We are a start-up serving organic market gardeners who now hoe by hand. We need an autonomous weeding robot in our first growers' fields this season. It drives itself along the rows by satellite position, pulls the grower's hoes, carries crates and tows a small trailer.

It works in mud, rain, soft beds and plastic tunnels, so it must be free of exhaust. People walk around it while it works alone. A grower must be able to clear a dead machine from a row, and our two technicians must be able to repair it on the farm with hand tools. It is a middle-priced machine: cost matters, but a lost working day matters more.

It must take the tools growers own: a 30 x 30 mm tool bar, shanks of 10 x 30 and 13 x 30 mm, and a trailer clevis with a 20 mm pin. Our removable satellite antenna has a bracket with M6 nuts for 8 mm slots.

| Need | Target or limit |
|---|---|
| Volume | 50 a year |
| Width | 700 mm at most; 500 mm when narrowed for tight rows |
| Length, height | 1,250 mm and 950 mm at most |
| Mass without tool | 200 kg at most |
| Ground clearance | 70 mm or more |
| Top speed | 1.8 km/h |
| Work on one charge | 8 h |
| Tool carried and raised | 60 kg, by 150 mm or more |
| Pull at the tool, all day, level, empty deck | 400 N or more |
| Tool snagged in a hard spot | 1,000 N |
| Load on the deck | 90 kg |
| Trailer | 300 kg; snatch of 1,000 N |
| Slope | 10%, with the tool raised or the trailer on |
| Pushing a dead machine, level | 350 N at most |
| Touching a person ahead, working alone | stopped before anything rigid reaches them |
| Weather | IP64 |

# The design

**What the field asks of the wheels**

I take rolling resistance as 8% of weight. The robot weighs 187 kg, and 247 kg with a 60 kg tool, so it needs 194 N just to roll. With 400 N of draft that makes 594 N all day. A snag takes 1,194 N for a moment. The trailer takes 382 N on the level and 860 N up 10%.

On 300 mm tyres, four 110 W motors at 3,200 rpm through 100:1 give 0.33 N m x 100 x 0.7 = 23 N m a wheel, or 613 N together. The driver's current limit allows 55 N m, or 1,467 N. The wheels turn at 32 rpm, which is 1.8 km/h.

| Choice | Loser | Why it loses |
|---|---|---|
| Four driven wheels, turning by skidding | Two driven wheels and castors | The same motors give 307 N; less 194 N, only 113 N is left for the hoe |
| Motors lengthwise | Motors across | 206 mm from axle to tail, against 192 mm between the chassis walls |
| Wheel on its own bearings | Wheel on the gearbox's 20 mm shaft | 329 N m gives 419 MPa, beyond C45's yield |
| Vertical slide for the tool | 250 mm parallel links | A long tool hangs 998 mm or more behind the front axle, and the nose lifts on a 7.5% slope |
| Hitch low on the frame | Hitch on the lift | 1,000 N at 475 mm takes 1,105 N off a front axle that carries 916 N |

**Four drives in a narrow chassis**

The 500 mm limit leaves little between the tyres, so the chassis is 200 mm wide, of 4 mm sheet. The front motors point back and the rear ones forward, with 18 mm between their tails. Twinned tyres spread the load on soft beds. With the outer wheels, their spacers and the valve extensions off, and shorter wheel bolts, the robot is 430 mm wide.

Each axle runs in two 6205 bearings, 43 mm between centres, in a flanged aluminium housing. On the level, with deck and tool laden, a rear corner carries 1.21 kN. If it skids on the outer tyre with a side grip of 0.6, the outer bearing takes 1.21 x (170.5 + 0.6 x 150) / 43 = 7.3 kN, against a static rating of 7.8. That 6% rests on an assumed grip, and on uneven ground a corner carries more, so larger bearings and housings must be worked out. A 60 kg tool centred 870 mm back would make that load 7.8 kN, and up 10% with both loads it would pass 8 kN, so with such a tool, and on slopes, the robot carries one or the other. The axle sees 254 N m at its 24.6 mm undercut, or 174 MPa before the notch is counted. Its fatigue life isn't shown yet and must be worked out; if it falls short, the axle must be thicker.

The four-start worm can be driven back, so every motor has a spring brake. An M8 screw between the tyres, run in, holds that brake open when the robot is dead.

**Keeping the nose down**

I estimate the centre of mass 215 mm behind the front axle and 279 mm up. The shank socket lies 761 mm back, but a long tool can have its centre at 870. With 60 kg there, the front axle keeps (187 x 215 - 60 x 440) / 430 = 32 kg. It lifts at 17%. The 10% slope and a ramp of 0.5 m/s2 use 15. Ten 2 kg plates and a like carrier in the nose buy that margin; with 11 kg less there, the nose would lift on 9%.

The tow eye sits 101 mm above the ground, so a 1,000 N snatch still leaves about 680 N on the front axle on the level.

**Lifting and holding the tool**

A 1,500 N actuator with a 200 mm stroke hangs in the mast. Tool and carriage weigh 69 kg, or 677 N. Their offset adds about 230 N of guide friction, so 910 N is needed. Its screw locks itself.

Two grooved acetal guides, 210 mm long, run on flat rails and stay fully on them at both ends of travel. A snag of 1,000 N puts 286 N m on them: 6 x 286,000 / (20 x 210²) + 0.24 = 2.2 MPa.

The shank lies against a jaw, pressed by two M10 bolts. The lower one takes 1,000 x 370 / 75 = 4.9 kN, and 7.2 kN if the drives stall. Two ribs and two gussets carry this to the guides.

**Power, guidance and stopping**

Two 12.8 V, 100 Ah batteries in series hold 2.56 kWh, and there is no exhaust. Four motors at 14 A peak draw 56 A, hence a 60 A main fuse. A computer with a satellite receiver and inertial unit steers; a separate board watches it.

A pressure edge on the bumper and a stop button open a safety relay, which brakes the drives within 12 ms. At 1 km/h the edge trips after 3 mm, the robot rolls 3 mm more and brakes in 7 mm, if the ground gives 5.7 m/s2. That is 13 of the edge's 15 mm. At 1.8 km/h it takes 31 mm, so it goes faster than 1 km/h only while a person holds the remote's key.

The leads of the lift and the radios leave the body through rear glands and climb the mast. The wires of the isolator and charge socket lie in loops, so each side cover can be drawn off once the rear wheels beside it are off.

**Pieces for fifty machines**

Fifty a year won't repay moulds or dies, so most pieces are cut from sheet and plate. That asks for flat blanks, bend radii of one thickness and room for welds.

| Pieces | Material | Process |
|---|---|---|
| Chassis, body, lid, nose, lift, mast, carriage | S235, 2 to 20 mm | laser, bend, weld, powder coat |
| Slide rails | S235 flat bar | saw |
| Tool arm | S355 square tube | saw, mill |
| Axles, hubs | C45 | turn, mill; grind or broach; zinc |
| Bearing housings, twin spacers | 6061-T6 | turn, mill, drill, anodise |
| Bearing spacers, pin sleeves | stainless 304 | turn |
| Guides | acetal | saw, mill |
| Antenna post | 6063-T6 slot profile | saw, tap |
| Driver plate | 6061-T6 | laser, tap |
| Gaskets | EPDM foam | laser |

Gear motors, actuator, wheels, bearings, batteries, drivers and radios are bought.

**Building it and opening it again**

The gear motors go into the chassis first, and the axle cartridges bolt to them through the wall. Side covers, body, driver plate, electronics, lift, nose, wheels, batteries and lid follow. Every fuse can be reached once the lid is off. With batteries and tray out, the driver plate lifts through the hatch, and then each gear motor, once its wheels, hub and cartridge have come off outside. Hand tools do all this; the bearings are pressed in, so on the farm a cartridge is changed whole.

**Against the brief**

| Target | Verdict |
|---|---|
| Width | Met: 620 mm; 430 mm on single wheels, if the larger edge narrows with them to 500 mm or less |
| Length, height | Met: 1,083 and 826 mm; 1,250 - 1,083 = 167 mm is left for the larger edge |
| Mass | Met: 187 kg; the larger edge, bearings, batteries and rear motors may add 13 kg at most |
| Clearance | Met on unladen tyres: 78 mm; under full load they may squash by 8 mm at most, to be measured |
| 1.8 km/h | Met with a person at the remote; missed alone, at 1 km/h, until the larger edge has the travel for 1.8, at least 31 mm |
| 8 h | Missed by the sum, to be tested: an average of 330 W gives 7.8 h, and full rated pull about 4 h; the batteries must hold 330 x 8 = 2,640 Wh or more, even when worn. Full pull for 8 h takes twice today's batteries, and 187 + 24 = 211 kg would break the 200 kg limit: would you accept changing them at midday on heavy days? |
| 60 kg, 150 mm | Met: 200 mm of lift |
| 400 N all day | Missed while the lift carries a 60 kg tool, else to be tested: the motors give 419 N, but the front wheels then have too little load to pull their half; the rear gear motors must be stronger, by how much a pull test has to show, and their room is still to be checked, with 18 mm between the motors' tails |
| 1,000 N snag | Missed with a 60 kg tool on the lift, centred at 870 mm: the front axle then carries about 430 N, so at a grip of 0.6 each rear wheel needs (1,194 - 0.6 x 430) x 0.15 / 2 = 70 N m of its 55 peak, which the stronger rear motors must cover too; else to be tested: it averages 45 N m a wheel, if the soil gives that much grip |
| 90 kg on deck | To be tested: the lid rests on four standoffs and its foam seal, and may sag 4.5 mm before it touches the battery straps |
| Trailer | Met on the level; up 10% it averages 32 N m a wheel against 23 rated, so only for a short time, to be tested; longer climbs are missed until the rear motors are stronger |
| Slope with tool | Met for 60 kg centred up to 870 mm behind the front axle, on short climbs, as the board holds reverse to 0.4 km/h; the rear wheels alone would need 247 x 9.81 x 0.18 x 0.15 / 2 = 33 N m each, above their rated 23, so long climbs are missed until the rear motors are stronger |
| Pushing it dead | To be tested: estimated at 280 N |
| Touching a person | Missed in part: the edge covers 398 mm of the 620 mm width, so not the ground ahead of the outer tyres, and nothing below 259 mm or above 283 mm; on slippery ground or with a trailer, stopping can take more than its 15 mm; the edge must cover all tyres fitted and the nose's full height, with a travel set by stopping tests in those conditions, which costs length |
| Growers' tools, clevis, antenna | Met: a 31.5 mm square window for the bar, a 14 x 33 mm socket for shanks, a 22 mm eye and 8 mm slots |
| IP64 | To be tested |
| 50 a year, middle price | Processes suit the volume; not costed |

Some weak spots remain. With 90 kg on the deck and high grip, the motors can't turn the robot on the spot; it needs arcs of about 2 m radius. There is no suspension, and no pressure edge at the rear, so the board allows reverse only while a person holds the remote's key, and at 0.4 km/h at most with the lift raised.

The model that follows doesn't have the larger edge, the larger bearings and housings, the larger batteries and the stronger rear motors yet. No robot may go to a grower before the larger edge is in, and before that edge, the limits on reversing and the nose weight are tested, and the axles and their bearings are shown to last. The batteries and rear motors can follow only if you accept the misses that hang on them until then.

design.py (build123d, millimetres) builds the pieces and their assembly, and ends with product, the parts list, where each made piece names the folder of its shop programs. Its other words: bodies: what moves as one, the first standing still; joins: how the copies of a body hold; joints: a tree, each at 0 in the pose drawn; stops: copies that meet at the end of a range; couples: gears, screws, belts and cables; rolls: how it runs on the floor; cables: drawn only; order: each copy with the way it comes from, and how far; show: about six seconds of the product at work; along: threaded on before the wire is fixed; carries: the load of its use; yearly: how many are made in a year; spec: the ratings, loads, sizes and flows of such a product; drives: what moves each axis; tools: tool points with their payload; unit: two parts of one bought reducer or screw. Part 1 of 4:

FILE: design.py
"""The nose points to -y, +x is the robot's left, and the front axle lies over the origin."""

import math

from build123d import *


# ---- Stock and standard holes
THIN, MEDIUM, THICK, BAR_T = 2, 3, 4, 12  # sheet and plate; a bend's inner radius is one thickness
CLEAR = {3: 3.4, 4: 4.5, 5: 5.5, 6: 6.6, 8: 9, 10: 11}  # ISO 273 medium
PITCH = {3: 0.5, 4: 0.7, 5: 0.8, 6: 1, 8: 1.25, 10: 1.5}
CLINCH = {4: (5.4, 7.9, 2), 6: (8.7, 11, 4)}  # self-clinching nuts: shank, body, height
STANDOFF_L = 8  # self-clinching M6 standoffs: body and lid are screwed down on them, and they set the foam's squeeze
SEAT_FOAM, SEAT_GAP = 6, STANDOFF_L - THICK  # closed-cell EPDM foam, free and squeezed
LID_FOAM, LID_GAP, LID_SEAL_W, LID_SEAL_BACK = 7, STANDOFF_L - MEDIUM, 8, 2  # it is bonded to the rim, so far back from the opening
BLIND_NUT = (16, 10, 13, 10)  # a closed M6 weld nut, so that no water follows its screw: flange, barrel, height, thread
WASHER = {6: (6.4, 12, 1.6), 10: (10.5, 20, 2)}  # ISO 7089: bore, outside, thickness
BIG_WASHER, WEDGE_WASHER, SPRING_WASHER = (8.4, 24, 2), (10.7, 16.6, 2.5), (8.8, 14.8, 2)  # ISO 7093 M8, DIN 25201 M10, DIN 127 M8
BONDED_SEAL = {6: (6.7, 11, 1), 8: (8.7, 14, 1)}  # the rubber lip is drawn as part of the steel ring
SEAL_T, SEAL_GAP = 1, 0.8  # sealing rings, free and squeezed
LEAD_IN, WELD_ROOM = 0.5, 6
BREAK = 0.3  # cut edges that a hand meets are tumbled, or broken so far on large pieces; they are drawn square

# ---- Wheels, size 3.50-4; lengths along an axle count from the robot's middle
WHEELBASE, TYRE_D, TYRE_W = 430, 300, 90
AXLE_Z = TYRE_D / 2
INNER_WHEEL, OUTER_WHEEL = 170, 265
LUGS, LUG_H, LUG_W, LUG_SWEEP = 12, 12, 10, 44  # on each side of the tread
BEAD_D, RIM_D, RIM_W, RIM_T = 100, 124, 62, 2
WELL_D, WELL_STEP = 95, (7, 11)  # the pressed step between disc and bead seat
PILOT_D, BOLT_CIRCLE, RIM_BOLT_ROOM = 40, 64, 13
VALVE_R, VALVE_Z, VALVE_D, VALVE_TIP = 40, 16, 7.7, 36
VALVE_PITCH, VALVE_THREAD = 0.794, 6  # Vg8 to DIN 7756
EXTENSION_L, EXTENSION_D, EXTENSION_HOLE = 100, 10, 10  # it brings the inner tyre's valve out through the outer wheel

# ---- Chassis
CHASSIS_HALF, CHASSIS_FRONT, CHASSIS_REAR = 100, -109, 570
BELLY_Z, CHASSIS_TOP = 78, 316
WALL_X = CHASSIS_HALF - THICK
FLANGE_X, FRONT_LIP, REAR_LIP = 124, 34, 40  # the seat of the body
BAR_W = 30
NOSE_BAR_X, NOSE_BAR_Z = 47, (100, 392)
PAD_X, PAD_Z, FRAME_BOLT_Z = 78, (110, 300), (130, 280)
COVER_Y, COVER_Z, COVER_SIZE, COVER_GAP, COVER_THREAD = 243, 208, (130, 196), 10, 7.5
COVER_SCREWS = [(COVER_Y + dy, COVER_Z + dz) for dy in (-50, 50) for dz in (-83, 83)]
PORT, PORT_D, SWITCH_D, SWITCH_EARS = (262, 262), 44, 34, 25  # isolator and charge socket
COVER_X = CHASSIS_HALF + COVER_GAP + THIN
SWITCH_X, PORT_SEAL = COVER_X + SEAL_GAP, (60, 74, 14)  # the foam ring behind the cover: bore, outside, free thickness

# ---- Wheel drive
GEARBOX_W, GEARBOX_R, WORM_Z, WORM_D = 78, 50, 40, 18
GEARBOX_PAD, GEARBOX_TOP = 45, 78  # the tapped pad that carries the driver plate: from the axle toward the motor, and up
BOSS_W, BOSS_X = 110, WALL_X - BAR_T  # the plate that stiffens the wall at each axle
GEARBOX_X = BOSS_X - GEARBOX_W / 2
RATIO, MOTOR_D, ROTOR_D, MOTOR_SHAFT = 100, 66, 44, 10
MOTOR_END, BRAKE_END, ENCODER_END = 165, 192, 206
MOTOR_LEAD, BRAKE_LEAD, ENCODER_LEAD, LEAD_Z = 152, 186, 199, 80
LEVER_T, LEVER_L, RELEASE_AT, RELEASE_R = 6, 54, 197, 44  # each brake's hand lever hangs down, and opens it when pushed 8 to either side, and has 12 of travel
RELEASES = [(y, AXLE_Z + WORM_Z - RELEASE_R) for y in (RELEASE_AT, WHEELBASE - RELEASE_AT)]  # the screws that push the levers, between the tyres
RELEASE_L, RELEASE_GAP, RELEASE_ROOM, WELD_NUT, SEAL_NUT = 70, 2, 20, (14, 6.5), (13, 8.5)  # the nuts: across flats, height
BEARING_BORE, BEARING_D, BEARING_W, BEARING_GAP = 25, 52, 15, 28
JOURNAL_D, BEARING_SEAT_D = BEARING_BORE + 0.01, BEARING_D - 0.02  # k6 and M7
COLLAR_X, COLLAR_END, COLLAR_D = 145, 155, 30
BEARING_X = (COLLAR_X - 2 * BEARING_W - BEARING_GAP, COLLAR_X - BEARING_W)
SEAL_D, SEAL_W = 47, 7  # DIN 3760 AS 30 x 47 x 7
HOUSING_X, HOUSING_END, HOUSING_D, SPIGOT_D = BOSS_X - 4, 154, 66, 62
HOUSING_FLANGE_T, HOUSING_FLANGE_D = 10, 110
O_RING, O_GROOVE = (98, 2), (2.7, 1.5)  # bore and cord; width and depth of the groove in the flange, outside the screws
HOUSING_SCREWS = [(u, v) for u in (-30, 30) for v in (-30, 30)]
AXLE_X, STUB_D, STUB_END, AXLE_END = 12, 20, 82, 193
DRIVE_KEY, HUB_KEY = (6, 6, 32, 3.5), (8, 7, 25, 4)  # DIN 6885 A: width, height, length, depth in the shaft
DRIVE_KEY_X, HUB_KEY_X = 48, 174
SHAFT_GROOVE, BORE_GROOVE = (23.9, 1.3, 1.2), (55, 2.15, 2)  # DIN 471 and 472: diameter, width, ring
SHIELD_T = 1
HUB_X, HUB_END, HUB_D, HUB_FLANGE_T = COLLAR_END + SHIELD_T, 194, 84, 10
HUB_FACE = INNER_WHEEL - RIM_T
AXLE_THREAD, AXLE_DRILL, END_PLATE_D, END_PLATE_T = 27, 33, 36, 6
TWIN_X, TWIN_L = INNER_WHEEL + RIM_T, OUTER_WHEEL - INNER_WHEEL - 2 * RIM_T
TWIN_NOSE, TWIN_BORE = 14, 60

# ---- Body and lid
FLOOR_Z = CHASSIS_TOP + SEAT_GAP
FLOOR_TOP, DECK_Z = FLOOR_Z + THICK, 533
LID_Z = DECK_Z - MEDIUM
RIM_Z = LID_Z - STANDOFF_L
BODY_FRONT, BODY_REAR, BODY_HALF, END_HALF = -108, 580, 197, 104
BODY_PLAN = [(122, BODY_FRONT), (BODY_HALF, 33), (BODY_HALF, 432), (170, 432), (126, BODY_REAR)]
RIM_OPENING = [(118, -86, 6), (183, 36, 6), (183, 418, 2), (158, 418, 2), (143, 470, 6), (107, 482, 6), (107, 526, 6)]
LID_FRONT, LID_NOTCH, SKIRT_H = (114, -139), (108, 538), 21
RAIL_H, RAIL_RAMP = 21, 20
LID_SCREWS = [(s * x, y) for x, y in ((80, -97), (121, 495)) for s in (1, -1)]
SEAT_X, BREATHER = 114, (80, 548)
BODY_SCREWS = [(s * SEAT_X, y) for s in (1, -1) for y in (-60, 30, 460)] + [(s * BREATHER[0], BREATHER[1]) for s in (1, -1)]
BREATHER_D, STOP_AT, STOP_Z, STOP_HOLE = 14, (41, 505), DECK_Z + SEAL_GAP, 22.3
STOP_HEAD_D, STOP_NECK_D, STOP_H, STOP_DEEP = 57, 31, 42, 47
FOOT_Y, FOOT_SCREW_X, FOOT_SIZE, FOOT_H, STAGE_HALF, STAGE_FRONT = -10, 58, (140, 50), 28, 37, -110
POST_Y, POST_W, POST_H, POST_CORE, POST_THREAD = -85, 35, 87, 6.8, 22
POST_CAP_T, POST_CAP_SEAT = 4, (7, 14)  # the seat's diameter and depth

# ---- Batteries
BATTERY, BATTERY_X, BATTERY_Y = (175, 330, 190), 89.5, 230
TRAY_TOP, TRAY_HALF, TRAY_H = FLOOR_TOP + MEDIUM, 182, 25
TRAY_SCREWS = [(s * SEAT_X, BATTERY_Y + dy) for s in (1, -1) for dy in (-135, 0, 135)]
HATCH, HATCH_WIDE = (68, 198), (88, 170)  # half sizes, under the tray: the driver plate lifts straight out, and each gear motor through the wide part
TRAY_END = HATCH[1] + 5
MAT_T, MAT_GAP, MAT_W = 8, 5.5, 12  # a frame of foam, free and squeezed: it presses the battery into its strap
BATTERY_Z = TRAY_TOP + MAT_GAP
STRAP_X, STRAP_W, STRAP_HOLE, STRAP_END = 84, 30, 183, 195
STRAP_SCREWS = [(s * STRAP_X, BATTERY_Y + e * STRAP_HOLE) for s in (1, -1) for e in (-1, 1)]
POLE_X, POLE_Y, POLE_H, LUG_T, LUG_L = 32, 145, 166, 2, 34

# ---- Nose
PANEL_Y = CHASSIS_FRONT - BAR_T - MEDIUM
PANEL_HALF, PANEL_Z, PANEL_FLANGE_Z = 104, 81, (196, 495)
BROW_Z, BROW_ANGLE, BROW_L, BROW_HALF, LIP_H, LIP_HALF = 503, 38, 28, 113, 23, 93
DEFLECTOR_HOLES = [(s * x, z) for s in (1, -1) for x, z in ((96, 111), (96, 159), (86, 187))]
NOSE_BOLT_Z = (247, 373)
WEIGHT_T, WEIGHT_Z, WEIGHT_L, WEIGHT_KNEE, WEIGHT_TOE = 20, (83, 245), 105, 200, 42  # ten loose weights of 2 kg, and their carrier
WEIGHT_BOLT, CARRIER_SCREW_Z, CARRIER_THREAD = (-172, 218), (120, 190), 22
SHELF_Y, SHELF_Z, SHELF_SLOPE, SHELF_HALF, SHELF_FRONT, SHELF_BOTTOM = -125.5, 334, 20, 196, -243, 256
SHELF_PLAN = [(68, 0), (140, 68, 40), (SHELF_HALF, 76, 24)]
BRACKET_HALF, BRACKET_Z, BRACKET_L = 66, (236, 262), 100
RATING_PLATE, RATING_AT, RIVET_D = (84, 64, 1), 57, 3  # the plate's middle, down the slope
RIVETS = [(u, v) for u in (-37, 37) for v in (-27, 27)]
SHELF_SCREWS = [(x, 305) for x in (-25, 25)]
EDGE_L, EDGE_Z, EDGE_H, EDGE_DEEP, EDGE_SCREW_X = 398, 271, 24, 25, (-170, -100, 100, 170)
EDGE_RAIL_T, EDGE_TRAVEL, EDGE_SKIN = 6, 15, 2.5  # it trips in the first 3 of its travel
M12_SOCKET, M12_PLUG, PLUG_ROOM = (20, 4, 15), (19, 8.5, 55), 36  # M12 A, IEC 61076-2-101: flange, face, tail; body, thread, length
M12_BOOT = (11, 32)  # moulded onto a socket's lead, it reaches through the wall: diameter, and its end behind the flange
SOCKET_BOSS, SOCKET_PITCH = (16, 26, 24), 1.5  # thread, outside, length: it brings a socket out through the front panel, where fingers reach its plug
EDGE_PORT, RECEIVER_PORT = (0, 282), (-74, 440)  # x and z, under the shelf and under the hood
HOOD_Y, HOOD_Z, HOOD_HALF, HOOD_TOP, VISOR_ANGLE, VISOR_L = -127, 478, 98, 56, 36, 80
CHEEK_CREASE, CHEEK_HEEL = ((-118, -52), (-38, -92)), (-22, -86)  # from the hood's top rear edge
LOBE_ANGLE, LOBE_TIP = 20, (20, 45)
TRIM_T, TRIM_W, TRIM_GRIP = 1.5, 6, 0.1
HOOD_SCREWS, HOOD_GLAND_Y = [(x, -158) for x in (-75, 75)], -147
HOOD_BRACKET_HALF, HOOD_BRACKET_Z, HOOD_PAD = 62, (359, HOOD_Z - 2 * THIN), (20, 42)
RECEIVER, RECEIVER_Z, RECEIVER_JACK_Z = (76, 44, 30), 426, 412  # its antenna jack points to the left
RECEIVER_OUTLET, OUTLET_D, OUTLET_L = (-22, RECEIVER_PORT[1]), 10, 8  # its own short lead leaves its front

# ---- Tool lift and mast
FRAME_Y, FRAME_HALF, FRAME_Z = CHASSIS_REAR + BAR_T, 111, (95, 545)
FRAME_HOLE, FRAME_SCREWS = (624, 520), [(x, 535) for x in (-10, 10)]
SLIDE_Y, SLIDE_X, SLIDE_W, SLIDE_T = 660, 133, 35, 6  # the flat rails
RIB_Z, RISER_Y = (466, 527), 632  # two cables rise through both ribs, and two inside the mast
MAST_Y, MAST_HALF, MAST_DEEP, MAST_Z = 610, 33, 45, (462, 742)
STROKE, PIN_Y, PIN_Z, CLOSED_L = 200, 636, 682, 305  # the actuator inside the mast
ROD_D, TUBE_D, PISTON_D, LIFT_MOTOR_Y, LIFT_MOTOR_D = 20, 33, 27, 38, 34
SLEEVE_ROOM = 0.3  # a side: the pin sleeves slip in between the mast's coated walls, and the nut draws the walls onto them
CARRIAGE_HALF, CARRIAGE_Z, CARRIAGE_H, CARRIAGE_T, CARRIAGE_DIP = 157, 436, 210, 8, (110, 22)
GUIDE_W, GUIDE_T, GUIDE_PLAY = 34, 18, 0.4  # a side: room for the rails' coat and for their weld's pull
GUIDE_X, GUIDE_Y = CARRIAGE_HALF - GUIDE_W / 2, SLIDE_Y + SLIDE_T / 2
CARRIAGE_Y = GUIDE_Y + GUIDE_T / 2
GUIDE_SCREW_X, GUIDE_SCREW_Z = 147, (-92, 0, 92)
FORK_T, FORK_GAP = 6, ROD_D + 1  # its bolt is a pin: the lock nut is run up only until it touches
ARM_W, ARM_WALL, ARM_Z, ARM_L = 50, 4, 475, 58
ARM_Y, ARM_TOP = CARRIAGE_Y + CARRIAGE_T, ARM_Z + ARM_W / 2
TOOL_BAR, TOOL_BAR_Y = (31.5, 31.5), 712
# The shank socket is a welded sleeve on the arm's end; two set bolts press the shank's edge onto the jaw, so it has no play.
TOOL_SHANK, SOCKET_GAP, SLEEVE_H = 30, (14, 33), 90
JAW_Y, JAW_HALF = ARM_Y + ARM_L + CARRIAGE_T, ARM_W / 2 + FORK_T + WELD_ROOM  # the face that the shank lies on
TOOL_SHANK_Y, CLAMP_Y = JAW_Y + TOOL_SHANK / 2, JAW_Y + SOCKET_GAP[1]
CLAMP_BOSS_W, SHANK_BOLT_Z, JAM_H = SOCKET_GAP[0] + 2 * (FORK_T + WELD_ROOM), (-30, 30), 5
RIB_HALF, RIB_END, LOWER_RIB_Z = 130, 12, CARRIAGE_Z - CARRIAGE_H / 2 + WELD_ROOM  # two ribs carry a tine's draft out to the guides
GUSSET_KNEE, GUSSET_FOOT = 55, 25  # a cheek on each side of the arm, from rib to rib
TOW_Y, TOW_Z, TOW_HOLE, TOW_R, TOW_WINDOW = 712, FRAME_Z[0], 22, 26, (160, 34)  # in the lift frame's foot, below the axles; takes a clevis with a 20 mm pin
HEAD_HALF, HEAD_L, HEAD_SIDE, HEAD_H = 51, 118, 49, 55
CONSOLE, CONSOLE_Y = (94, 100, 54), 667
CONSOLE_SCREWS, CONSOLE_HOLE = [(x, 672) for x in (-28, 28)], (0, 698)
KEYS, KEY_D, KEY_H, FINGER_HOLE = [(x, 769) for x in (-18, 18)], 16, 6, 24  # reset and brake release, pressed through the head's rear wall
BEACON_Y, BEACON_D, BEACON_H, BEACON_SCREW_X = 767, 79, 29, (-25, 25)
ROUTER, ROUTER_AT = (115, 80, 32), (11, 670)
ROUTER_SCREWS = [(-40, 692), (62, 660)]
ROUTER_JACKS = [(-30, 1), (48, 1), (-30, -1), (60, -1)]  # x, and up or down
ROUTER_GROOVES = [(48 - 9 * column, 31 - 9 * row) for row in range(4) for column in range(5 - row)]  # a field of slanted dashes in its upper corner
ROUTER_SOCKETS, ROUTER_LAMPS = {"supply": -14, "network": 5}, [(-24 + 6 * k, 702) for k in range(4)]
JACK_D, JACK_L, JACK_PITCH, COAX_PLUG_L = 6, 8, 0.7, 34  # SMA
CLAMP, CLAMP_AT = (28, 26, 12), (-63, 680)
CLAMP_SCREWS = [(CLAMP_AT[0] + u, CLAMP_AT[1] + v) for u in (-9, 9) for v in (-9, 9)]
DOME_AT, DOME_D, DOME_FOOT_D, DOME_H, DOME_STUD = (107, 657, 728), 81, 96, 92, 22
GLAND_X, GLAND_Z = (-84, -54, -24, 24), 430  # for the mast's, the router's, the keys' and the lift's lead
REAR_GLANDS, RISERS = [(x, GLAND_Z) for x in GLAND_X], [(x, RISER_Y) for x in GLAND_X[:2]]

# ---- Electrics. A unit: its x and y, then its width, length and height; it has a lug at each side
PLATE_Z, PLATE_T, PLATE_WAIST, PLATE_ROOM = AXLE_Z + GEARBOX_TOP, 6, (36, 73), (6, 3)  # its room in the hatch, at the sides and ends
PLATE_TOP, UNIT_LUG, UNIT_LUG_T, SOCKET_H = PLATE_Z + PLATE_T, 6, 4, 6
RECEIVER_SCREWS = [(s * (RECEIVER[0] / 2 + UNIT_LUG), RECEIVER_Z) for s in (1, -1)]
CONVERTER, LIFT_DRIVER = ((20, -30), (74, 50, 25)), ((0, 394), (50, 54, 25))  # the converter sits on the electronics box, well below the lid
FRONT_DRIVER, REAR_DRIVER = ((0, 90), (100, 70, 24)), ((0, 324), (100, 70, 24))
BRAKE_DRIVER, RESISTOR = ((0, 144), (48, 26, 20)), ((0, 171), (48, 16, 16))
FIRST_CONTACTOR, SECOND_CONTACTOR = (((0, y), (40, 44, 36)) for y in (208, 262))
STUDS, STUD_SEAT, STUD_L = [(12, -12), (12, 12)], (12, 3), 11  # a contactor's M6 terminals, in and out; their collar
STUD_POINTS = [(x + u, y + v) for (x, y), _ in (FIRST_CONTACTOR, SECOND_CONTACTOR) for u, v in STUDS]
LINK_L, LINK_W = math.dist(*STUD_POINTS[1:3]), 14  # the copper bar that puts the contactors in series, 28 mm2
SAFETY_RELAY, FUSE_BLOCK, MAIN_FUSE = ((-74, 512), (44, 60, 64)), ((6, 512), (68, 60, 30)), ((79, 512), (30, 60, 24))  # every fuse lies open under the lid
PLATE_UNITS = [FRONT_DRIVER, BRAKE_DRIVER, RESISTOR, FIRST_CONTACTOR, SECOND_CONTACTOR, REAR_DRIVER, LIFT_DRIVER]
FLOOR_UNITS = [SAFETY_RELAY, FUSE_BLOCK, MAIN_FUSE]
PLATE_TAPS, FLOOR_TAPS, CONVERTER_SCREWS = ([(x + s * (size[0] / 2 + UNIT_LUG), y) for (x, y), size in units for s in (1, -1)] for units in (PLATE_UNITS, FLOOR_UNITS, [CONVERTER]))
PLATE_SCREWS = [(s * GEARBOX_X, y) for y in (GEARBOX_PAD, WHEELBASE - GEARBOX_PAD) for s in (1, -1)]
FLOOR_GROMMETS, BIG_GROMMET, SMALL_GROMMET = [(44, 455), (0, 455), (-44, 455)], (34, 24), (20, 8)  # hole and bore
GLAND_HOLE, GLAND_ROOM = {12: 12.2, 16: 16.2}, 27
GLAND_THREAD = 10
BOX_Y, BOX, BOX_FOOT, MOUNT_H = -30, (180, 108, 64), 20, 15
BOX_Z, BOX_TOP = FLOOR_TOP + MOUNT_H, FLOOR_TOP + MOUNT_H + BOX[2]
BOX_MOUNTS = [(u, v) for u in (-62, 62) for v in (-30, 30)]
BOX_SCREWS = [(s * (BOX[0] / 2 + 14), v) for s in (1, -1) for v in (-30, 30)]
BOARD, BOARD_X, BOARD_RISE = (100, 84, 1.6), -33, 10
BOARD_HOLES = [(u, v) for u in (-45, 45) for v in (-37, 37)]
BOARD_PLUGS = {"safety": (-29, 32), "mast": (-9, 32), "can": (10, 32), "supply": (28, 32), "link": (40, 0)}
COMPUTER, COMPUTER_X = (56, 85, 1.6), 54
COMPUTER_HOLES = [(u, v) for u in (-24.5, 24.5) for v in (-37, 37)]
BOARD_Z = BOX_Z + BOARD_RISE

X, Y, Z = Vector(1, 0, 0), Vector(0, 1, 0), Vector(0, 0, 1)
ON_BASE = (Align.CENTER, Align.CENTER, Align.MIN)


# ---------------------------------------------------------------- features that many pieces share
def outline(*corners):
    """A face through the corners (u, v); a third number rounds that corner."""
    face = Face(Wire.make_polygon([(c[0], c[1], 0) for c in corners]))
    for u, v, r in (c for c in corners if len(c) == 3):
        face = face.fillet_2d(r, [face.vertices().sort_by_distance((u, v, 0))[0]])
    return face if face.normal_at().Z > 0 else -face


def both_sides(*half):
    """The corners of a symmetric outline, from those of its +u half."""
    return [*half, *[(-c[0], *c[1:]) for c in reversed(half)]]


def mirrored(profile):
    """The other half of a profile that is symmetric about v = 0."""
    return [(c[0], -c[1], *c[2:]) for c in reversed(profile)]


def folded(t, *path):
    """The section of a folded sheet that lies to the left of the path."""
    points = [Vector(*p) for p in path]
    ways = [(b - a).normalized() for a, b in zip(points, points[1:])]
    near, far = [], []
    for p, before, after in zip(points, [ways[0], *ways], [*ways, ways[-1]]):
        q = p + Z.cross(before + after) * t / (1 + before.dot(after))
        turn = before.cross(after).Z
        radii = [(), ()] if abs(turn) < 1e-6 else [(2 * t,), (t,)][:: 1 if turn > 0 else -1]
        near.append((p.X, p.Y, *radii[0]))
        far.append((q.X, q.Y, *radii[1]))
    return outline(*near, *reversed(far))


def fold(sheet, a, b, angle, t):
    """Bends a sheet along its edge a to b, which has the metal on its left; a positive angle goes up.

    Returns the plane of the flange: its origin in the middle of the bend's end, y away from the bend.
    """
    a, b = sheet.from_local_coords(a), sheet.from_local_coords(b)
    up = sheet.z_dir * t
    axis = Axis(a + up * (2 if angle > 0 else -1), (b - a) * (-1 if angle > 0 else 1))
    add(Solid.revolve(Face(Wire.make_polygon([a, b, b + up, a + up])), abs(angle), axis))
    middle, along, normal = (v.rotate(Axis((0, 0, 0), axis.direction), abs(angle)) for v in ((a + b) / 2 - axis.position, a - b, up))
    return Plane(axis.position + middle, along, normal)


def sheet_face(plane, t, *corners):
    """A flat face of a sheet, on that plane."""
    extrude(plane * outline(*corners), t, dir=plane.z_dir)
    return plane


def flange(sheet, a, b, angle, t, length):
    """A bend with a plain flange of that flat length."""
    half = math.dist(a, b) / 2
    return sheet_face(fold(sheet, a, b, angle, t), t, *both_sides((half, 0), (half, length)))


def holes(points, d):
    """Round holes in the sketch."""
    with Locations(*points):
        Circle(d / 2, mode=Mode.SUBTRACT)


def drill(plane, points, d, reach):
    """Holes that reach so far to each side of the plane."""
    with Locations(*[plane * Pos(*p) for p in points]):
        Cylinder(d / 2, 2 * reach, mode=Mode.SUBTRACT)


def turned(*profile, mode=Mode.ADD):
    """A body of revolution about z, from its corners (radius, z)."""
    revolve(Plane.XZ * outline(*profile), Axis.Z, mode=mode)


def shifted(points, du=0, dv=0):
    return [(u + du, v + dv) for u, v in points]


def on_circle(d, count, start=0):
    return [(d / 2 * math.cos(a), d / 2 * math.sin(a)) for a in (math.radians(start + k * 360 / count) for k in range(count))]


WHEEL_BOLTS, RIM_BOLTS = (on_circle(BOLT_CIRCLE, 4, s * 22.5) for s in (1, -1))  # the valve lies between them


# ---------------------------------------------------------------- chassis
def make_chassis_side_left():
    top = CHASSIS_TOP - 2 * THICK
    with BuildPart() as side:
        with BuildSketch(Plane.YZ):
            add(outline((CHASSIS_FRONT, BELLY_Z, 2 * THICK), (CHASSIS_REAR, BELLY_Z, 2 * THICK), (CHASSIS_REAR, top), (CHASSIS_FRONT, top)))
            for y in (0, WHEELBASE):
                holes([(y, AXLE_Z)], SPIGOT_D + 0.5)
                holes(shifted(HOUSING_SCREWS, y, AXLE_Z), CLEAR[8])
            holes([PORT], PORT_D)
            holes(RELEASES, CLEAR[8])
        extrude(amount=THICK)
        half, width = (CHASSIS_REAR - CHASSIS_FRONT) / 2, FLANGE_X - WALL_X - 2 * THICK
        seat = fold(Plane.YZ, (CHASSIS_REAR, top), (CHASSIS_FRONT, top), 90, THICK)
        sheet_face(seat, THICK, *both_sides((half, 0), (half, width, 8)))
        drill(Plane.XY.offset(CHASSIS_TOP), [(x - WALL_X, y) for x, y in BODY_SCREWS + TRAY_SCREWS if x == SEAT_X], CLINCH[6][0], THICK)
    return side.part


def make_chassis_side_right():
    with BuildPart() as side:
        add(make_chassis_side_left())
        mirror(about=Plane.YZ, mode=Mode.REPLACE)
    return side.part


def make_belly():
    height = CHASSIS_TOP - BELLY_Z
    with BuildPart() as belly:
        with BuildSketch(Plane.YZ):
            add(folded(THICK, (CHASSIS_FRONT + FRONT_LIP, height), (CHASSIS_FRONT, height), (CHASSIS_FRONT, 0), (CHASSIS_REAR, 0), (CHASSIS_REAR, height), (CHASSIS_REAR - REAR_LIP, height)))
        extrude(amount=WALL_X, both=True)
        drill(Plane.XY.offset(height), BODY_SCREWS[-2:], CLINCH[6][0], THICK)
        drill(Plane.XZ.offset(-CHASSIS_FRONT), shifted([EDGE_PORT], 0, -BELLY_Z), GLAND_HOLE[16], THICK)
    return belly.part


def make_bulkhead():
    width, height = 2 * WALL_X, PLATE_Z - BELLY_Z - THICK
    with BuildPart() as bulkhead:
        with BuildSketch(Plane.XZ):
            Rectangle(width, height)
            RectangleRounded(width - 2 * BAR_W, height - 2 * BAR_W, 20, mode=Mode.SUBTRACT)
        extrude(amount=THICK / 2, both=True)
    return bulkhead.part


def make_axle_boss():
    with BuildPart() as boss:
        with BuildSketch():
            RectangleRounded(BOSS_W, BOSS_W, 20)
            holes([(0, 0)], SPIGOT_D + 0.5)
            holes(HOUSING_SCREWS, CLEAR[8])
        extrude(amount=BAR_T)
    return boss.part


def tapped_bar(span, heights, d):
    with BuildPart() as bar:
        with BuildSketch(Plane.XZ):
            with Locations((0, (span[1] - span[0]) / 2)):
                RectangleRounded(BAR_W, span[1] - span[0], 4)
            holes([(0, z - span[0]) for z in heights], d)
        extrude(amount=BAR_T)
    return bar.part


def make_nose_bar():
    return tapped_bar(NOSE_BAR_Z, NOSE_BOLT_Z, 8)


def make_rear_pad():
    return tapped_bar(PAD_Z, FRAME_BOLT_Z, 10)


def make_side_cover_left():
    u, v = (size / 2 - 2 * THIN for size in COVER_SIZE)
    corners, relief = [(u, -v), (u, v), (-u, v), (-u, -v)], 1
    port = shifted([PORT], -COVER_Y, -COVER_Z)
    with BuildPart() as cover:
        with BuildSketch(Plane.YZ):
            Rectangle(2 * u, 2 * v)
            holes(shifted(COVER_SCREWS, -COVER_Y, -COVER_Z), CLEAR[5])
            holes(port, SWITCH_D + 1)
            holes(shifted(RELEASES, -COVER_Y, -COVER_Z), RELEASE_ROOM)
            holes(shifted(port, -SWITCH_EARS) + shifted(port, SWITCH_EARS), CLINCH[4][0])
        extrude(amount=THIN)
        for a, b in zip(corners, corners[1:] + corners[:1]):
            step = (Vector(*b) - Vector(*a)).normalized() * relief
            flange(Plane.YZ, (a[0] + step.X, a[1] + step.Y), (b[0] - step.X, b[1] - step.Y), -90, THIN, COVER_GAP - THIN)
    return cover.part


def make_side_cover_right():
    with BuildPart() as cover:
        add(make_side_cover_left())
        mirror(about=Plane.YZ, mode=Mode.REPLACE)
    return cover.part


def make_chassis_gasket():
    with BuildPart() as gasket:
        with BuildSketch():
            add(outline(*both_sides((FLANGE_X - 2, BODY_FRONT + 6, 6), (FLANGE_X - 2, CHASSIS_REAR - 8, 6))))
            add(outline(*both_sides((WALL_X, CHASSIS_FRONT + FRONT_LIP, 4), (WALL_X, CHASSIS_REAR - REAR_LIP, 4))), mode=Mode.SUBTRACT)
            holes(BODY_SCREWS + TRAY_SCREWS, CLINCH[6][0])
        extrude(amount=SEAT_FOAM)
    return gasket.part


def make_driver_plate():  # it also ties the tops of the four gearboxes together
    (half, reach), (waist, notch) = (size - room for size, room in zip(HATCH, PLATE_ROOM)), PLATE_WAIST
    front, rear, start, end = BATTERY_Y - reach, BATTERY_Y + reach, WHEELBASE / 2 - notch, WHEELBASE / 2 + notch
    with BuildPart() as plate:
        with BuildSketch():
            add(outline(*both_sides((half, front, 8), (half, start, 6), (waist, start, 6), (waist, end, 6), (half, end, 6), (half, rear, 8))))
            holes(PLATE_SCREWS, CLEAR[6])
            holes(PLATE_TAPS, 4)
        extrude(amount=PLATE_T)
    return plate.part


def make_link_bar():
    with BuildPart() as bar:
        with BuildSketch():
            RectangleRounded(LINK_W, LINK_L + LINK_W + 4, 3)
            holes([(0, s * LINK_L / 2) for s in (1, -1)], CLEAR[6])
        extrude(amount=LUG_T)
    return bar.part


# ---------------------------------------------------------------- axle cartridge and hub
# The turned pieces' profiles are (radius, z) lists, which their programs follow.
C = LEAD_IN
HOUSING_L, FLANGE_AT = HOUSING_END - HOUSING_X, CHASSIS_HALF - HOUSING_X
HOUSING_OUTSIDE = [
    (SPIGOT_D / 2 - 0.03 - C, 0), (SPIGOT_D / 2 - 0.03, C), (SPIGOT_D / 2 - 0.03, FLANGE_AT),
    (HOUSING_FLANGE_D / 2 - C, FLANGE_AT), (HOUSING_FLANGE_D / 2, FLANGE_AT + C),
    (HOUSING_FLANGE_D / 2, FLANGE_AT + HOUSING_FLANGE_T - C), (HOUSING_FLANGE_D / 2 - C, FLANGE_AT + HOUSING_FLANGE_T),
    (HOUSING_D / 2, FLANGE_AT + HOUSING_FLANGE_T), (HOUSING_D / 2, HOUSING_L - 1), (HOUSING_D / 2 - 1, HOUSING_L),
]
HOUSING_BORE = [
    (BEARING_SEAT_D / 2 + C, 0), (BEARING_SEAT_D / 2, C), (BEARING_SEAT_D / 2, COLLAR_X - HOUSING_X),
    (SEAL_D / 2, COLLAR_X - HOUSING_X), (SEAL_D / 2, HOUSING_L - 1), (SEAL_D / 2 + C, HOUSING_L),
]
HOUSING_GROOVE = BEARING_X[0] - BORE_GROOVE[1] - HOUSING_X
AXLE_L = AXLE_END - AXLE_X
AXLE_PROFILE = [(d / 2, x - AXLE_X) for d, x in (
    (STUB_D - 2.02, AXLE_X), (STUB_D - 0.02, AXLE_X + 1), (STUB_D - 0.02, STUB_END), (JOURNAL_D - 2 * C, STUB_END),
    (JOURNAL_D, STUB_END + C), (JOURNAL_D, COLLAR_X), (COLLAR_D - 1.4, COLLAR_X), (COLLAR_D, COLLAR_X + 1.5),
    (COLLAR_D, COLLAR_END), (BEARING_BORE - 0.02, COLLAR_END), (BEARING_BORE - 0.02, AXLE_END - 1), (BEARING_BORE - 2.02, AXLE_END),
)]
AXLE_GROOVE = (BEARING_X[0] - SHAFT_GROOVE[1] - AXLE_X, BEARING_X[0] - AXLE_X)  # for the circlip
UNDERCUT_R, UNDERCUT_FLOOR, SHOULDER = 0.8, (BEARING_BORE - 0.4) / 2, COLLAR_X - AXLE_X  # the grinding wheel's run-out, DIN 509 E
UNDERCUT = [(JOURNAL_D / 2, SHOULDER - 2.5), (UNDERCUT_FLOOR, SHOULDER - 1.7), (UNDERCUT_FLOOR, SHOULDER, UNDERCUT_R)]
HUB_L, HUB_BACK = HUB_END - HUB_X, HUB_FACE - HUB_FLANGE_T - HUB_X
PILOT_R = PILOT_D / 2 - 0.03
HUB_OUTSIDE = [
    (PILOT_D / 2 - C, 0), (PILOT_D / 2, C), (PILOT_D / 2, HUB_BACK), (HUB_D / 2 - C, HUB_BACK), (HUB_D / 2, HUB_BACK + C),
    (HUB_D / 2, HUB_FACE - HUB_X - C), (HUB_D / 2 - C, HUB_FACE - HUB_X), (PILOT_R, HUB_FACE - HUB_X), (PILOT_R, HUB_L - 1), (PILOT_R - 1, HUB_L),
]
HUB_BORE = [(BEARING_BORE / 2 + 1, 0), (BEARING_BORE / 2, 1), (BEARING_BORE / 2, HUB_L)]
TWIN_OUTSIDE = [
    (HUB_D / 2 - 1, 0), (HUB_D / 2, 1), (HUB_D / 2, TWIN_L - 1), (HUB_D / 2 - 1, TWIN_L),
    (PILOT_R, TWIN_L), (PILOT_R, TWIN_L + TWIN_NOSE - 4), (PILOT_R - 4, TWIN_L + TWIN_NOSE),
]
TWIN_INSIDE = [(PILOT_D / 2 + 1, 0), (PILOT_D / 2, 1), (PILOT_D / 2, TWIN_BORE)]
TWIN_POCKET = 12  # room for the rims' own bolts
TWIN_GROOVE = 12  # room for the inner wheel's valve and its extension
TWIN_FLOOR = VALVE_R - TWIN_GROOVE / 2
OUTER_RING, INNER_RING = (46, BEARING_D - 0.2, BEARING_GAP), (BEARING_BORE + 0.2, 31, BEARING_GAP)  # bore, outside, length
PIN_SLEEVE = (10.5, 16, MAST_HALF - MEDIUM - ROD_D / 2 - SLEEVE_ROOM)


def make_bearing_housing():
    with BuildPart() as housing:
        turned(*HOUSING_OUTSIDE, *reversed(HOUSING_BORE))
        with Locations((0, 0, HOUSING_GROOVE)):
            Cylinder(BORE_GROOVE[0] / 2, BORE_GROOVE[1], align=ON_BASE, mode=Mode.SUBTRACT)
        drill(Plane.XY, HOUSING_SCREWS, CLEAR[8], HOUSING_L)
        with BuildSketch(Plane.XY.offset(FLANGE_AT)):
            Circle(O_RING[0] / 2 + O_GROOVE[0])
            holes([(0, 0)], O_RING[0])
        extrude(amount=O_GROOVE[1], mode=Mode.SUBTRACT)
    return housing.part


def make_axle():
    with BuildPart() as axle:
        turned((0, 0), *AXLE_PROFILE[:5], *UNDERCUT, *AXLE_PROFILE[6:], (0, AXLE_L))
        d, (start, end) = SHAFT_GROOVE[0], AXLE_GROOVE
        turned((d / 2, start), (d, start), (d, end), (d / 2, end), mode=Mode.SUBTRACT)
        core, floor = (10 - PITCH[10]) / 2, AXLE_L - AXLE_DRILL
        turned((0, AXLE_L), (5, AXLE_L), (5, AXLE_L - AXLE_THREAD), (core, AXLE_L - AXLE_THREAD), (core, floor), (0, floor - 1.5), mode=Mode.SUBTRACT)
        for (width, _, length, depth), x, d in ((DRIVE_KEY, DRIVE_KEY_X, STUB_D), (HUB_KEY, HUB_KEY_X, BEARING_BORE)):
            with BuildSketch(Plane.YZ.offset(d / 2 - depth)):
                with Locations((0, x - AXLE_X)):
                    SlotOverall(length, width, rotation=90)
            extrude(amount=2 * depth, mode=Mode.SUBTRACT)
    return axle.part


def sleeve_profile(bore, outside, length, edge=0.3):
    return [(outside / 2 - edge, 0), (outside / 2, edge), (outside / 2, length - edge), (outside / 2 - edge, length), (bore / 2, length), (bore / 2, 0)]


def sleeve(sizes):
    with BuildPart() as ring:
        turned(*sleeve_profile(*sizes))
    return ring.part


def make_outer_spacer():
    return sleeve(OUTER_RING)


def make_inner_spacer():
    return sleeve(INNER_RING)


def make_socket_boss():
    return sleeve(SOCKET_BOSS)


def make_dirt_shield():
    with BuildPart() as shield:
        with BuildSketch():
            Circle(HOUSING_D / 2)
            holes([(0, 0)], BEARING_BORE + 1)
        extrude(amount=SHIELD_T)
    return shield.part


HUB_KEYWAY = BEARING_BORE / 2 + 3.3  # DIN 6885, from the axis


def make_hub():
    with BuildPart() as hub:
        turned(*HUB_OUTSIDE, *reversed(HUB_BORE))
        Box(HUB_KEYWAY, HUB_KEY[0], HUB_L, align=(Align.MIN, Align.CENTER, Align.MIN), mode=Mode.SUBTRACT)
        drill(Plane.XY, WHEEL_BOLTS, 8, HUB_L)
        drill(Plane.XY, RIM_BOLTS, RIM_BOLT_ROOM, HUB_L)
    return hub.part


def make_end_plate():
    with BuildPart() as plate:
        with BuildSketch():
            Circle(END_PLATE_D / 2)
            holes([(0, 0)], CLEAR[10])
        extrude(amount=END_PLATE_T)
    return plate.part


def make_twin_spacer():
    with BuildPart() as spacer:
        turned(*TWIN_OUTSIDE, (0, TWIN_L + TWIN_NOSE), (0, TWIN_BORE), *reversed(TWIN_INSIDE))
        drill(Plane.XY, WHEEL_BOLTS, CLEAR[8], TWIN_L)
        for z in (0, TWIN_L):
            drill(Plane.XY.offset(z), RIM_BOLTS, RIM_BOLT_ROOM, TWIN_POCKET)
        with Locations((TWIN_FLOOR, 0, 0)):
            Box(HUB_D / 2, TWIN_GROOVE, TWIN_L, align=(Align.MIN, Align.CENTER, Align.MIN), mode=Mode.SUBTRACT)
    return spacer.part


# ---------------------------------------------------------------- body, tray and lid
WALL_H = RIM_Z - FLOOR_TOP


def body_outline():
    radii = (2 * THIN, 2 * THIN, 2 * THIN, THIN, 2 * THIN)
    return outline(*both_sides(*[(*corner, r) for corner, r in zip(BODY_PLAN, radii)]))


def make_body_floor():
    (half, end), (wide, reach) = HATCH, HATCH_WIDE
    quarter = [(wide, reach, 6), (half, reach, 6), (half, end, 6)]
    with BuildPart() as floor:
        with BuildSketch():
            add(body_outline())
            with Locations((0, BATTERY_Y)):
                add(outline(*both_sides(*mirrored(quarter), *quarter)), mode=Mode.SUBTRACT)
            holes(BODY_SCREWS + TRAY_SCREWS, CLEAR[6])
            holes(STRAP_SCREWS, CLINCH[6][0])
            holes(FLOOR_GROMMETS, BIG_GROMMET[0])
            holes(FLOOR_TAPS + shifted(BOX_MOUNTS, 0, BOX_Y), 4)
        extrude(amount=THICK)
    return floor.part


def make_body_side():
    with BuildPart() as side:
        with BuildSketch():
            add(folded(THIN, (END_HALF, BODY_FRONT), *BODY_PLAN, (END_HALF, BODY_REAR)))
        extrude(amount=WALL_H / 2, both=True)
    return side.part


def end_wall(points, d):
    with BuildPart() as wall:
        with BuildSketch(Plane.XZ):
            Rectangle(2 * END_HALF, WALL_H, align=(Align.CENTER, Align.MIN))
            holes(shifted(points, 0, -FLOOR_TOP), d)
        extrude(amount=THIN)
    return wall.part


def make_body_front():
    return end_wall([RECEIVER_PORT], GLAND_HOLE[16])


def make_body_rear():
    return end_wall(REAR_GLANDS, GLAND_HOLE[16])


def make_body_rim():
    with BuildPart() as rim:
        with BuildSketch():
            add(body_outline())
            add(outline(*both_sides(*RIM_OPENING)), mode=Mode.SUBTRACT)
            holes(LID_SCREWS, CLINCH[6][0])
            holes(BODY_SCREWS[-2:], BREATHER_D)
        extrude(amount=MEDIUM)
    return rim.part


def make_lid_seal():
    opening = outline(*both_sides(*[corner[:2] for corner in RIM_OPENING]))
    with BuildSketch() as room:
        add(opening)
        offset(amount=LID_SEAL_BACK)
    with BuildPart() as seal:
        with BuildSketch():
            add(opening)
            offset(amount=LID_SEAL_BACK + LID_SEAL_W)
            with Locations(*LID_SCREWS):
                Circle(LID_SEAL_W)
            add(room.sketch, mode=Mode.SUBTRACT)
            holes(LID_SCREWS, CLINCH[6][0])
        extrude(amount=LID_FOAM)
    return seal.part


def make_lid():  # the two skirts of a side are welded together at the knee, and make one beam over the seal from screw to screw
    nose, knee, hip, waist, tail = BODY_PLAN
    relief, lap, skirt = (Vector(*knee) - Vector(*nose)).normalized(), 1.6, SKIRT_H - 2 * MEDIUM
    with BuildPart() as lid:
        with BuildSketch():
            add(outline((0, LID_FRONT[1]), (*LID_FRONT, 3), nose, knee, (hip[0], hip[1] + 2), (waist[0] + 2, waist[1] + 2, 3), (tail[0] + 2, tail[1], 3), (LID_NOTCH[0], tail[1], 3), (*LID_NOTCH, 4), (0, LID_NOTCH[1])))
        extrude(amount=MEDIUM)
        for a, b, s in ((nose, (knee[0] - relief.X, knee[1] - relief.Y), -1), ((knee[0], knee[1] + 1), (hip[0], hip[1] + 2), 1)):
            half = s * math.dist(a, b) / 2
            sheet_face(fold(Plane.XY, a, b, -90, MEDIUM), MEDIUM, (-half, 0), (half + s * lap, 0), (half + s * lap, skirt), (-half, skirt))
        mirror(about=Plane.YZ)
        drill(Plane.XY, LID_SCREWS, CLEAR[6], MEDIUM)
        drill(Plane.XY, [(s * FOOT_SCREW_X, FOOT_Y) for s in (1, -1)], CLEAR[6], MEDIUM)
        drill(Plane.XY, [STOP_AT], STOP_HOLE, MEDIUM)
    return lid.part

def make_deck_rail():
    half = (BODY_PLAN[2][1] - BODY_PLAN[1][1] + 1) / 2
    with BuildPart() as rail:
        with BuildSketch(Plane.YZ):
            add(outline(*both_sides((half, -SKIRT_H), (half, 0, 3), (half - RAIL_RAMP, RAIL_H, 3))))
        extrude(amount=THIN / 2, both=True)
    return rail.part


def make_post_foot():
    u, v = FOOT_SIZE[0] / 2, FOOT_SIZE[1] / 2
    with BuildPart() as foot:
        with BuildSketch():
            RectangleRounded(2 * u, 2 * v, 8)
            holes([(s * FOOT_SCREW_X, 0) for s in (1, -1)], CLEAR[6])
        extrude(amount=THICK)
        rise = FOOT_H - 4 * THICK
        riser = flange(Plane.XY, (-STAGE_HALF, -v), (STAGE_HALF, -v), 90, THICK, rise)
        stage, length = fold(riser, (STAGE_HALF, rise), (-STAGE_HALF, rise), -90, THICK), FOOT_Y - v - 3 * THICK - STAGE_FRONT
        sheet_face(stage, THICK, *both_sides((STAGE_HALF, 0), (STAGE_HALF, length, 4)))
        drill(Plane.XY.offset(FOOT_H), [(0, POST_Y - FOOT_Y)], CLEAR[8], THICK)
    return foot.part


def make_foot_gusset():
    with BuildPart() as gusset:
        with BuildSketch(Plane.YZ):
            add(outline((0, -16), (0, -THICK), (-THICK, 0), (-30, 0), (-30, -5), (-5, -16)))
        extrude(amount=MEDIUM / 2, both=True)
    return gusset.part


def post_section():
    """A slot profile with four T-slots, 8 wide; the removable satellite antenna's bracket is clamped in them by M6 slot nuts."""
    edge = POST_W / 2
    with BuildSketch() as section:
        RectangleRounded(POST_W, POST_W, 2)
        with PolarLocations(0, 4):
            add(outline(*both_sides((4, edge + 1), (4, edge - 2.5), (8, edge - 2.5), (8, edge - 5.5), (4, edge - 9.5))), mode=Mode.SUBTRACT)
        holes([(0, 0)], POST_CORE)
    return section.face()


def make_antenna_post():
    with BuildPart() as post:
        extrude(post_section(), POST_H)
        drill(Plane.XY, [(0, 0)], 8, POST_THREAD)
        drill(Plane.XY.offset(POST_H), [(0, 0)], *POST_CAP_SEAT)
    return post.part


def tray_corners(half):
    """The tray's flat: under both batteries, with a tongue at each end for the straps' feet."""
    end, tongue = BATTERY[1] / 2, STRAP_X + STRAP_W / 2 + 3
    quarter = [(half, end), (tongue, end, 4), (tongue, TRAY_END, 4)]
    return both_sides(*mirrored(quarter), *quarter)


def make_battery_tray():  # it also covers the hatch, which lies inside the seals
    half, end = TRAY_HALF - 2 * MEDIUM, BATTERY[1] / 2
    with BuildPart() as tray:
        with BuildSketch():
            add(outline(*tray_corners(half)))
            holes(shifted(TRAY_SCREWS + STRAP_SCREWS, 0, -BATTERY_Y), CLEAR[6])
        extrude(amount=MEDIUM)
        for s in (1, -1):
            flange(Plane.XY, (s * half, -s * end), (s * half, s * end), 90, MEDIUM, TRAY_H - 2 * MEDIUM)
    return tray.part


def make_battery_mat():
    width, length = BATTERY[0] - 4, BATTERY[1] - 4
    with BuildPart() as mat:
        with BuildSketch():
            RectangleRounded(width, length, 6)
            RectangleRounded(width - 2 * MAT_W, length - 2 * MAT_W, 6, mode=Mode.SUBTRACT)
        extrude(amount=MAT_T)
    return mat.part


def make_battery_strap():
    end, height = BATTERY[1] / 2 + 0.5, MAT_GAP + BATTERY[2]
    with BuildPart() as strap:
        with BuildSketch(Plane.YZ):
            add(folded(MEDIUM, (-STRAP_END, 0), (-end, 0), (-end, height), (end, height), (end, 0), (STRAP_END, 0)))
        extrude(amount=STRAP_W / 2, both=True)
        drill(Plane.XY, [(0, s * STRAP_HOLE) for s in (1, -1)], CLEAR[6], MEDIUM)
    return strap.part


def make_box_base():
    half, end, wall, rise = BOX[0] / 2 + BOX_FOOT + THIN, BOX[1] / 2 - 2 * THIN, BOX[0] / 2 - THIN - 0.5, BOX[2] - 3 * THIN - 0.5
    with BuildPart() as base:
        with BuildSketch():
            RectangleRounded(2 * half, 2 * end, 4)
            holes(BOX_MOUNTS, CLEAR[4])
            holes(BOX_SCREWS, CLINCH[4][0])
            holes(shifted(BOARD_HOLES, BOARD_X) + shifted(COMPUTER_HOLES, COMPUTER_X), 4.2)
        extrude(amount=THIN)
        for s in (1, -1):  # each wall has a notch for the leads
            side = fold(Plane.XY, (s * wall, s * end), (-s * wall, s * end), 90, THIN)
            sheet_face(side, THIN, *both_sides((wall, 0), (wall, rise, 3), (wall - 18, rise, 3), (wall - 18, rise - 24, 5)))
    return base.part


def make_box_cover():
    half, height = BOX[0] / 2 - THIN, BOX[2] - 2 * THIN
    with BuildPart() as cover:
        with BuildSketch(Plane.XZ):
            add(folded(THIN, *reversed(both_sides((half + BOX_FOOT + 2 * THIN, 0), (half, 0), (half, height)))))
        extrude(amount=BOX[1] / 2, both=True)
        drill(Plane.XY, BOX_SCREWS, CLEAR[4], THIN)
        drill(Plane.XY.offset(height), shifted(CONVERTER_SCREWS, 0, -BOX_Y), CLINCH[4][0], THIN)
    return cover.part


def make_controller_board():
    with BuildPart() as board:
        with BuildSketch():
            RectangleRounded(*BOARD[:2], 3)
            holes(BOARD_HOLES, 3.2)
        extrude(amount=BOARD[2])
    return board.part


# ---------------------------------------------------------------- nose
def make_front_panel():
    half, (low, high) = PANEL_HALF - 2 * MEDIUM, PANEL_FLANGE_Z
    notch = low - MEDIUM - 1
    with BuildPart() as panel:
        with BuildSketch(Plane.XZ):
            add(outline(*both_sides((PANEL_HALF, PANEL_Z, 20), (PANEL_HALF, notch), (half, notch), (half, BROW_Z))))
            holes(DEFLECTOR_HOLES, CLEAR[6])
            holes([(s * NOSE_BAR_X, z) for s in (1, -1) for z in NOSE_BOLT_Z] + [(0, z) for z in CARRIER_SCREW_Z], CLEAR[8])
            holes(SHELF_SCREWS, CLEAR[6])
            holes([EDGE_PORT, RECEIVER_PORT], PLUG_ROOM)
            holes(RECEIVER_SCREWS, CLEAR[4])  # room for the screws' tips
        extrude(amount=MEDIUM)
        flange(Plane.XZ, (half, low), (half, high), -90, MEDIUM, BAR_T - MEDIUM)
        flange(Plane.XZ, (-half, high), (-half, low), -90, MEDIUM, BAR_T - MEDIUM)
        brow = fold(Plane.XZ, (half, BROW_Z), (-half, BROW_Z), BROW_ANGLE, MEDIUM)
        sheet_face(brow, MEDIUM, *both_sides((BROW_HALF, 0), (BROW_HALF, BROW_L)))
        lip = fold(brow, (BROW_HALF, BROW_L), (-BROW_HALF, BROW_L), -BROW_ANGLE, MEDIUM)
        sheet_face(lip, MEDIUM, *both_sides((BROW_HALF, 0), (LIP_HALF, LIP_H, 4)))
    return panel.part


def make_front_weight():
    (low, high), step = WEIGHT_Z, BRACKET_Z[0] - 3
    with BuildPart() as weight:
        with BuildSketch(Plane.YZ):
            add(outline((0, low), (0, step), (-15, step, 4), (-15, high, 4), (-WEIGHT_L, high, 6), (-WEIGHT_L, WEIGHT_KNEE, 30), (-WEIGHT_TOE, low, 8)))
            holes([(WEIGHT_BOLT[0] - PANEL_Y, WEIGHT_BOLT[1])], CLEAR[10])
        extrude(amount=WEIGHT_T / 2, both=True)
    return weight.part


def make_weight_carrier():
    with BuildPart() as carrier:
        add(make_front_weight())
        screws = [(0, z) for z in CARRIER_SCREW_Z]
        drill(Plane.XZ, screws, 8, CARRIER_THREAD)
        drill(Plane.XZ, screws, 8 - PITCH[8], CARRIER_THREAD + 4)
    return carrier.part


def shelf_underside(y):
    slope = math.radians(SHELF_SLOPE)
    return SHELF_Z - MEDIUM / math.cos(slope) - (SHELF_Y - y) * math.tan(slope)


SHELF_TOP = Plane((0, 0, 0), -X, Z.rotate(Axis.X, SHELF_SLOPE))  # y runs down the slope


def make_bumper_shelf():
    slope, bend = math.radians(SHELF_SLOPE), 90 - SHELF_SLOPE
    run, setback = (SHELF_Y - SHELF_FRONT) / math.cos(slope), 2 * MEDIUM * math.tan(math.radians(bend / 2))
    top = SHELF_TOP.offset(-MEDIUM)
    with BuildPart() as shelf:
        with BuildSketch(top):
            add(outline(*both_sides(*SHELF_PLAN, (SHELF_HALF, run - setback))))
            holes(shifted(RIVETS, 0, RATING_AT) + [(0, 13)], RIVET_D + 0.3)
        extrude(amount=MEDIUM)
        flange(top, (SHELF_HALF, run - setback), (-SHELF_HALF, run - setback), -bend, MEDIUM, SHELF_Z - run * math.sin(slope) - setback - SHELF_BOTTOM)
        face = Plane.XZ.offset(SHELF_Y - SHELF_FRONT)
        drill(face, [(x, EDGE_Z - SHELF_Z) for x in EDGE_SCREW_X], CLEAR[4], MEDIUM)
        drill(face, [(0, EDGE_Z - SHELF_Z)], 12, MEDIUM)
    return shelf.part


def make_rating_plate():
    with BuildPart() as plate:
        with BuildSketch():
            RectangleRounded(*RATING_PLATE[:2], 3)
            holes(RIVETS, RIVET_D + 0.3)
        extrude(amount=RATING_PLATE[2])
    return plate.part


def make_shelf_bracket():
    half, root, (low, heel) = BRACKET_HALF - 2 * MEDIUM, -2 * MEDIUM, BRACKET_Z
    top, tip = shelf_underside(PANEL_Y + root), shelf_underside(PANEL_Y - BRACKET_L)
    with BuildPart() as bracket:
        with BuildSketch(Plane.XZ):
            add(outline((0, low), (half, low, 5), (half, top), (0, top)))
        extrude(amount=MEDIUM)
        fold(Plane.XZ, (half, heel), (half, top), 90, MEDIUM)
        sheet_face(Plane.YZ.offset(BRACKET_HALF - MEDIUM), MEDIUM, (root, heel), (root, top), (-BRACKET_L, tip), (-BRACKET_L, tip - 14, 4))
        mirror(about=Plane.YZ)
        drill(Plane.XZ, [(s * NOSE_BAR_X, NOSE_BOLT_Z[0]) for s in (1, -1)], CLEAR[8], MEDIUM)
        drill(Plane.XZ, SHELF_SCREWS, CLINCH[6][0], MEDIUM)
        drill(Plane.XZ, [EDGE_PORT], PLUG_ROOM, MEDIUM)
    return bracket.part


def make_hood():  # the seams between visor and cheeks are left open
    slope = math.radians(VISOR_ANGLE)
    half, setback, top = HOOD_HALF - 2 * THIN, 2 * THIN * math.tan(slope / 2), Plane.XY.offset(-THIN)
    front, (nose, heel) = setback - HOOD_TOP, CHEEK_CREASE
    tip = (-HOOD_TOP - VISOR_L * math.cos(slope), -VISOR_L * math.sin(slope))
    with BuildPart() as hood:
        with BuildSketch(top):
            add(outline((0, 0), (0, front), (half, front), (half, 0)))
        extrude(amount=THIN)
        fold(top, (half, front + 2), (half, 0), -90, THIN)
        cheek = sheet_face(Plane.YZ.offset(HOOD_HALF - THIN), THIN, (0, -2 * THIN), (-HOOD_TOP - 2 * THIN / math.tan(slope), -2 * THIN), tip, nose, heel, (*CHEEK_HEEL, 3))
        crease = math.dist(nose, heel) / 2
        sheet_face(fold(cheek, nose, heel, -LOBE_ANGLE, THIN), THIN, (-crease, 0), (crease, 0), (-LOBE_TIP[0], LOBE_TIP[1], 14))
        mirror(about=Plane.YZ)
        visor = fold(top, (-half, front), (half, front), -VISOR_ANGLE, THIN)
        sheet_face(visor, THIN, *both_sides((HOOD_HALF - THIN - 0.3, 0), (HOOD_HALF - THIN - 0.3, VISOR_L - setback)))
        drill(top, shifted(HOOD_SCREWS, 0, -HOOD_Y), CLEAR[6], THIN)
        drill(top, [(0, HOOD_GLAND_Y - HOOD_Y)], GLAND_HOLE[12], THIN)
    return hood.part


def make_hood_bracket():
    (low, high), gap, reach = HOOD_BRACKET_Z, 15, HOOD_SCREWS[1][0] + HOOD_PAD[0] / 2 + 3
    top, root, front = high - 2 * THICK, -2 * THICK, HOOD_SCREWS[1][1] - PANEL_Y - HOOD_PAD[1] / 2 - 1
    with BuildPart() as bracket:
        with BuildSketch(Plane.XZ):
            add(outline((0, low), (HOOD_BRACKET_HALF, low, 6), (HOOD_BRACKET_HALF, top), (gap, top), (gap, top - 8, 4), (0, top - 8)))
        extrude(amount=THICK)
        fold(Plane.XZ, (HOOD_BRACKET_HALF, top), (gap, top), 90, THICK)
        sheet_face(Plane.XY.offset(high - THICK), THICK, (gap, root), (gap, front, 4), (reach, front, 4), (reach, root - 4, 4), (HOOD_BRACKET_HALF, root))
        mirror(about=Plane.YZ)
        drill(Plane.XZ, [(s * NOSE_BAR_X, NOSE_BOLT_Z[1]) for s in (1, -1)], CLEAR[8], THICK)
        drill(Plane.XZ, RECEIVER_SCREWS, 4, THICK)
        drill(Plane.XZ, [RECEIVER_PORT], PLUG_ROOM, THICK)
        drill(Plane.XY.offset(high), shifted(HOOD_SCREWS, 0, -PANEL_Y), CLINCH[6][0], THICK)
    return bracket.part


def make_hood_pad():  # it bears the hood ahead of its screw and behind, and leaves room for the trim
    with BuildPart() as pad:
        with BuildSketch():
            RectangleRounded(*HOOD_PAD, 4)
            holes([(0, 0)], CLEAR[6])
        extrude(amount=THIN)
    return pad.part


# ---------------------------------------------------------------- lift frame and mast
def channel(t, half, deep, span):
    """An upright channel that opens to the rear, the front of its web on y = 0."""
    with BuildPart() as upright:
        with BuildSketch():
            add(folded(t, (-half, deep), (-half, 0), (half, 0), (half, deep)))
        extrude(amount=span[1] - span[0])
    return upright.part
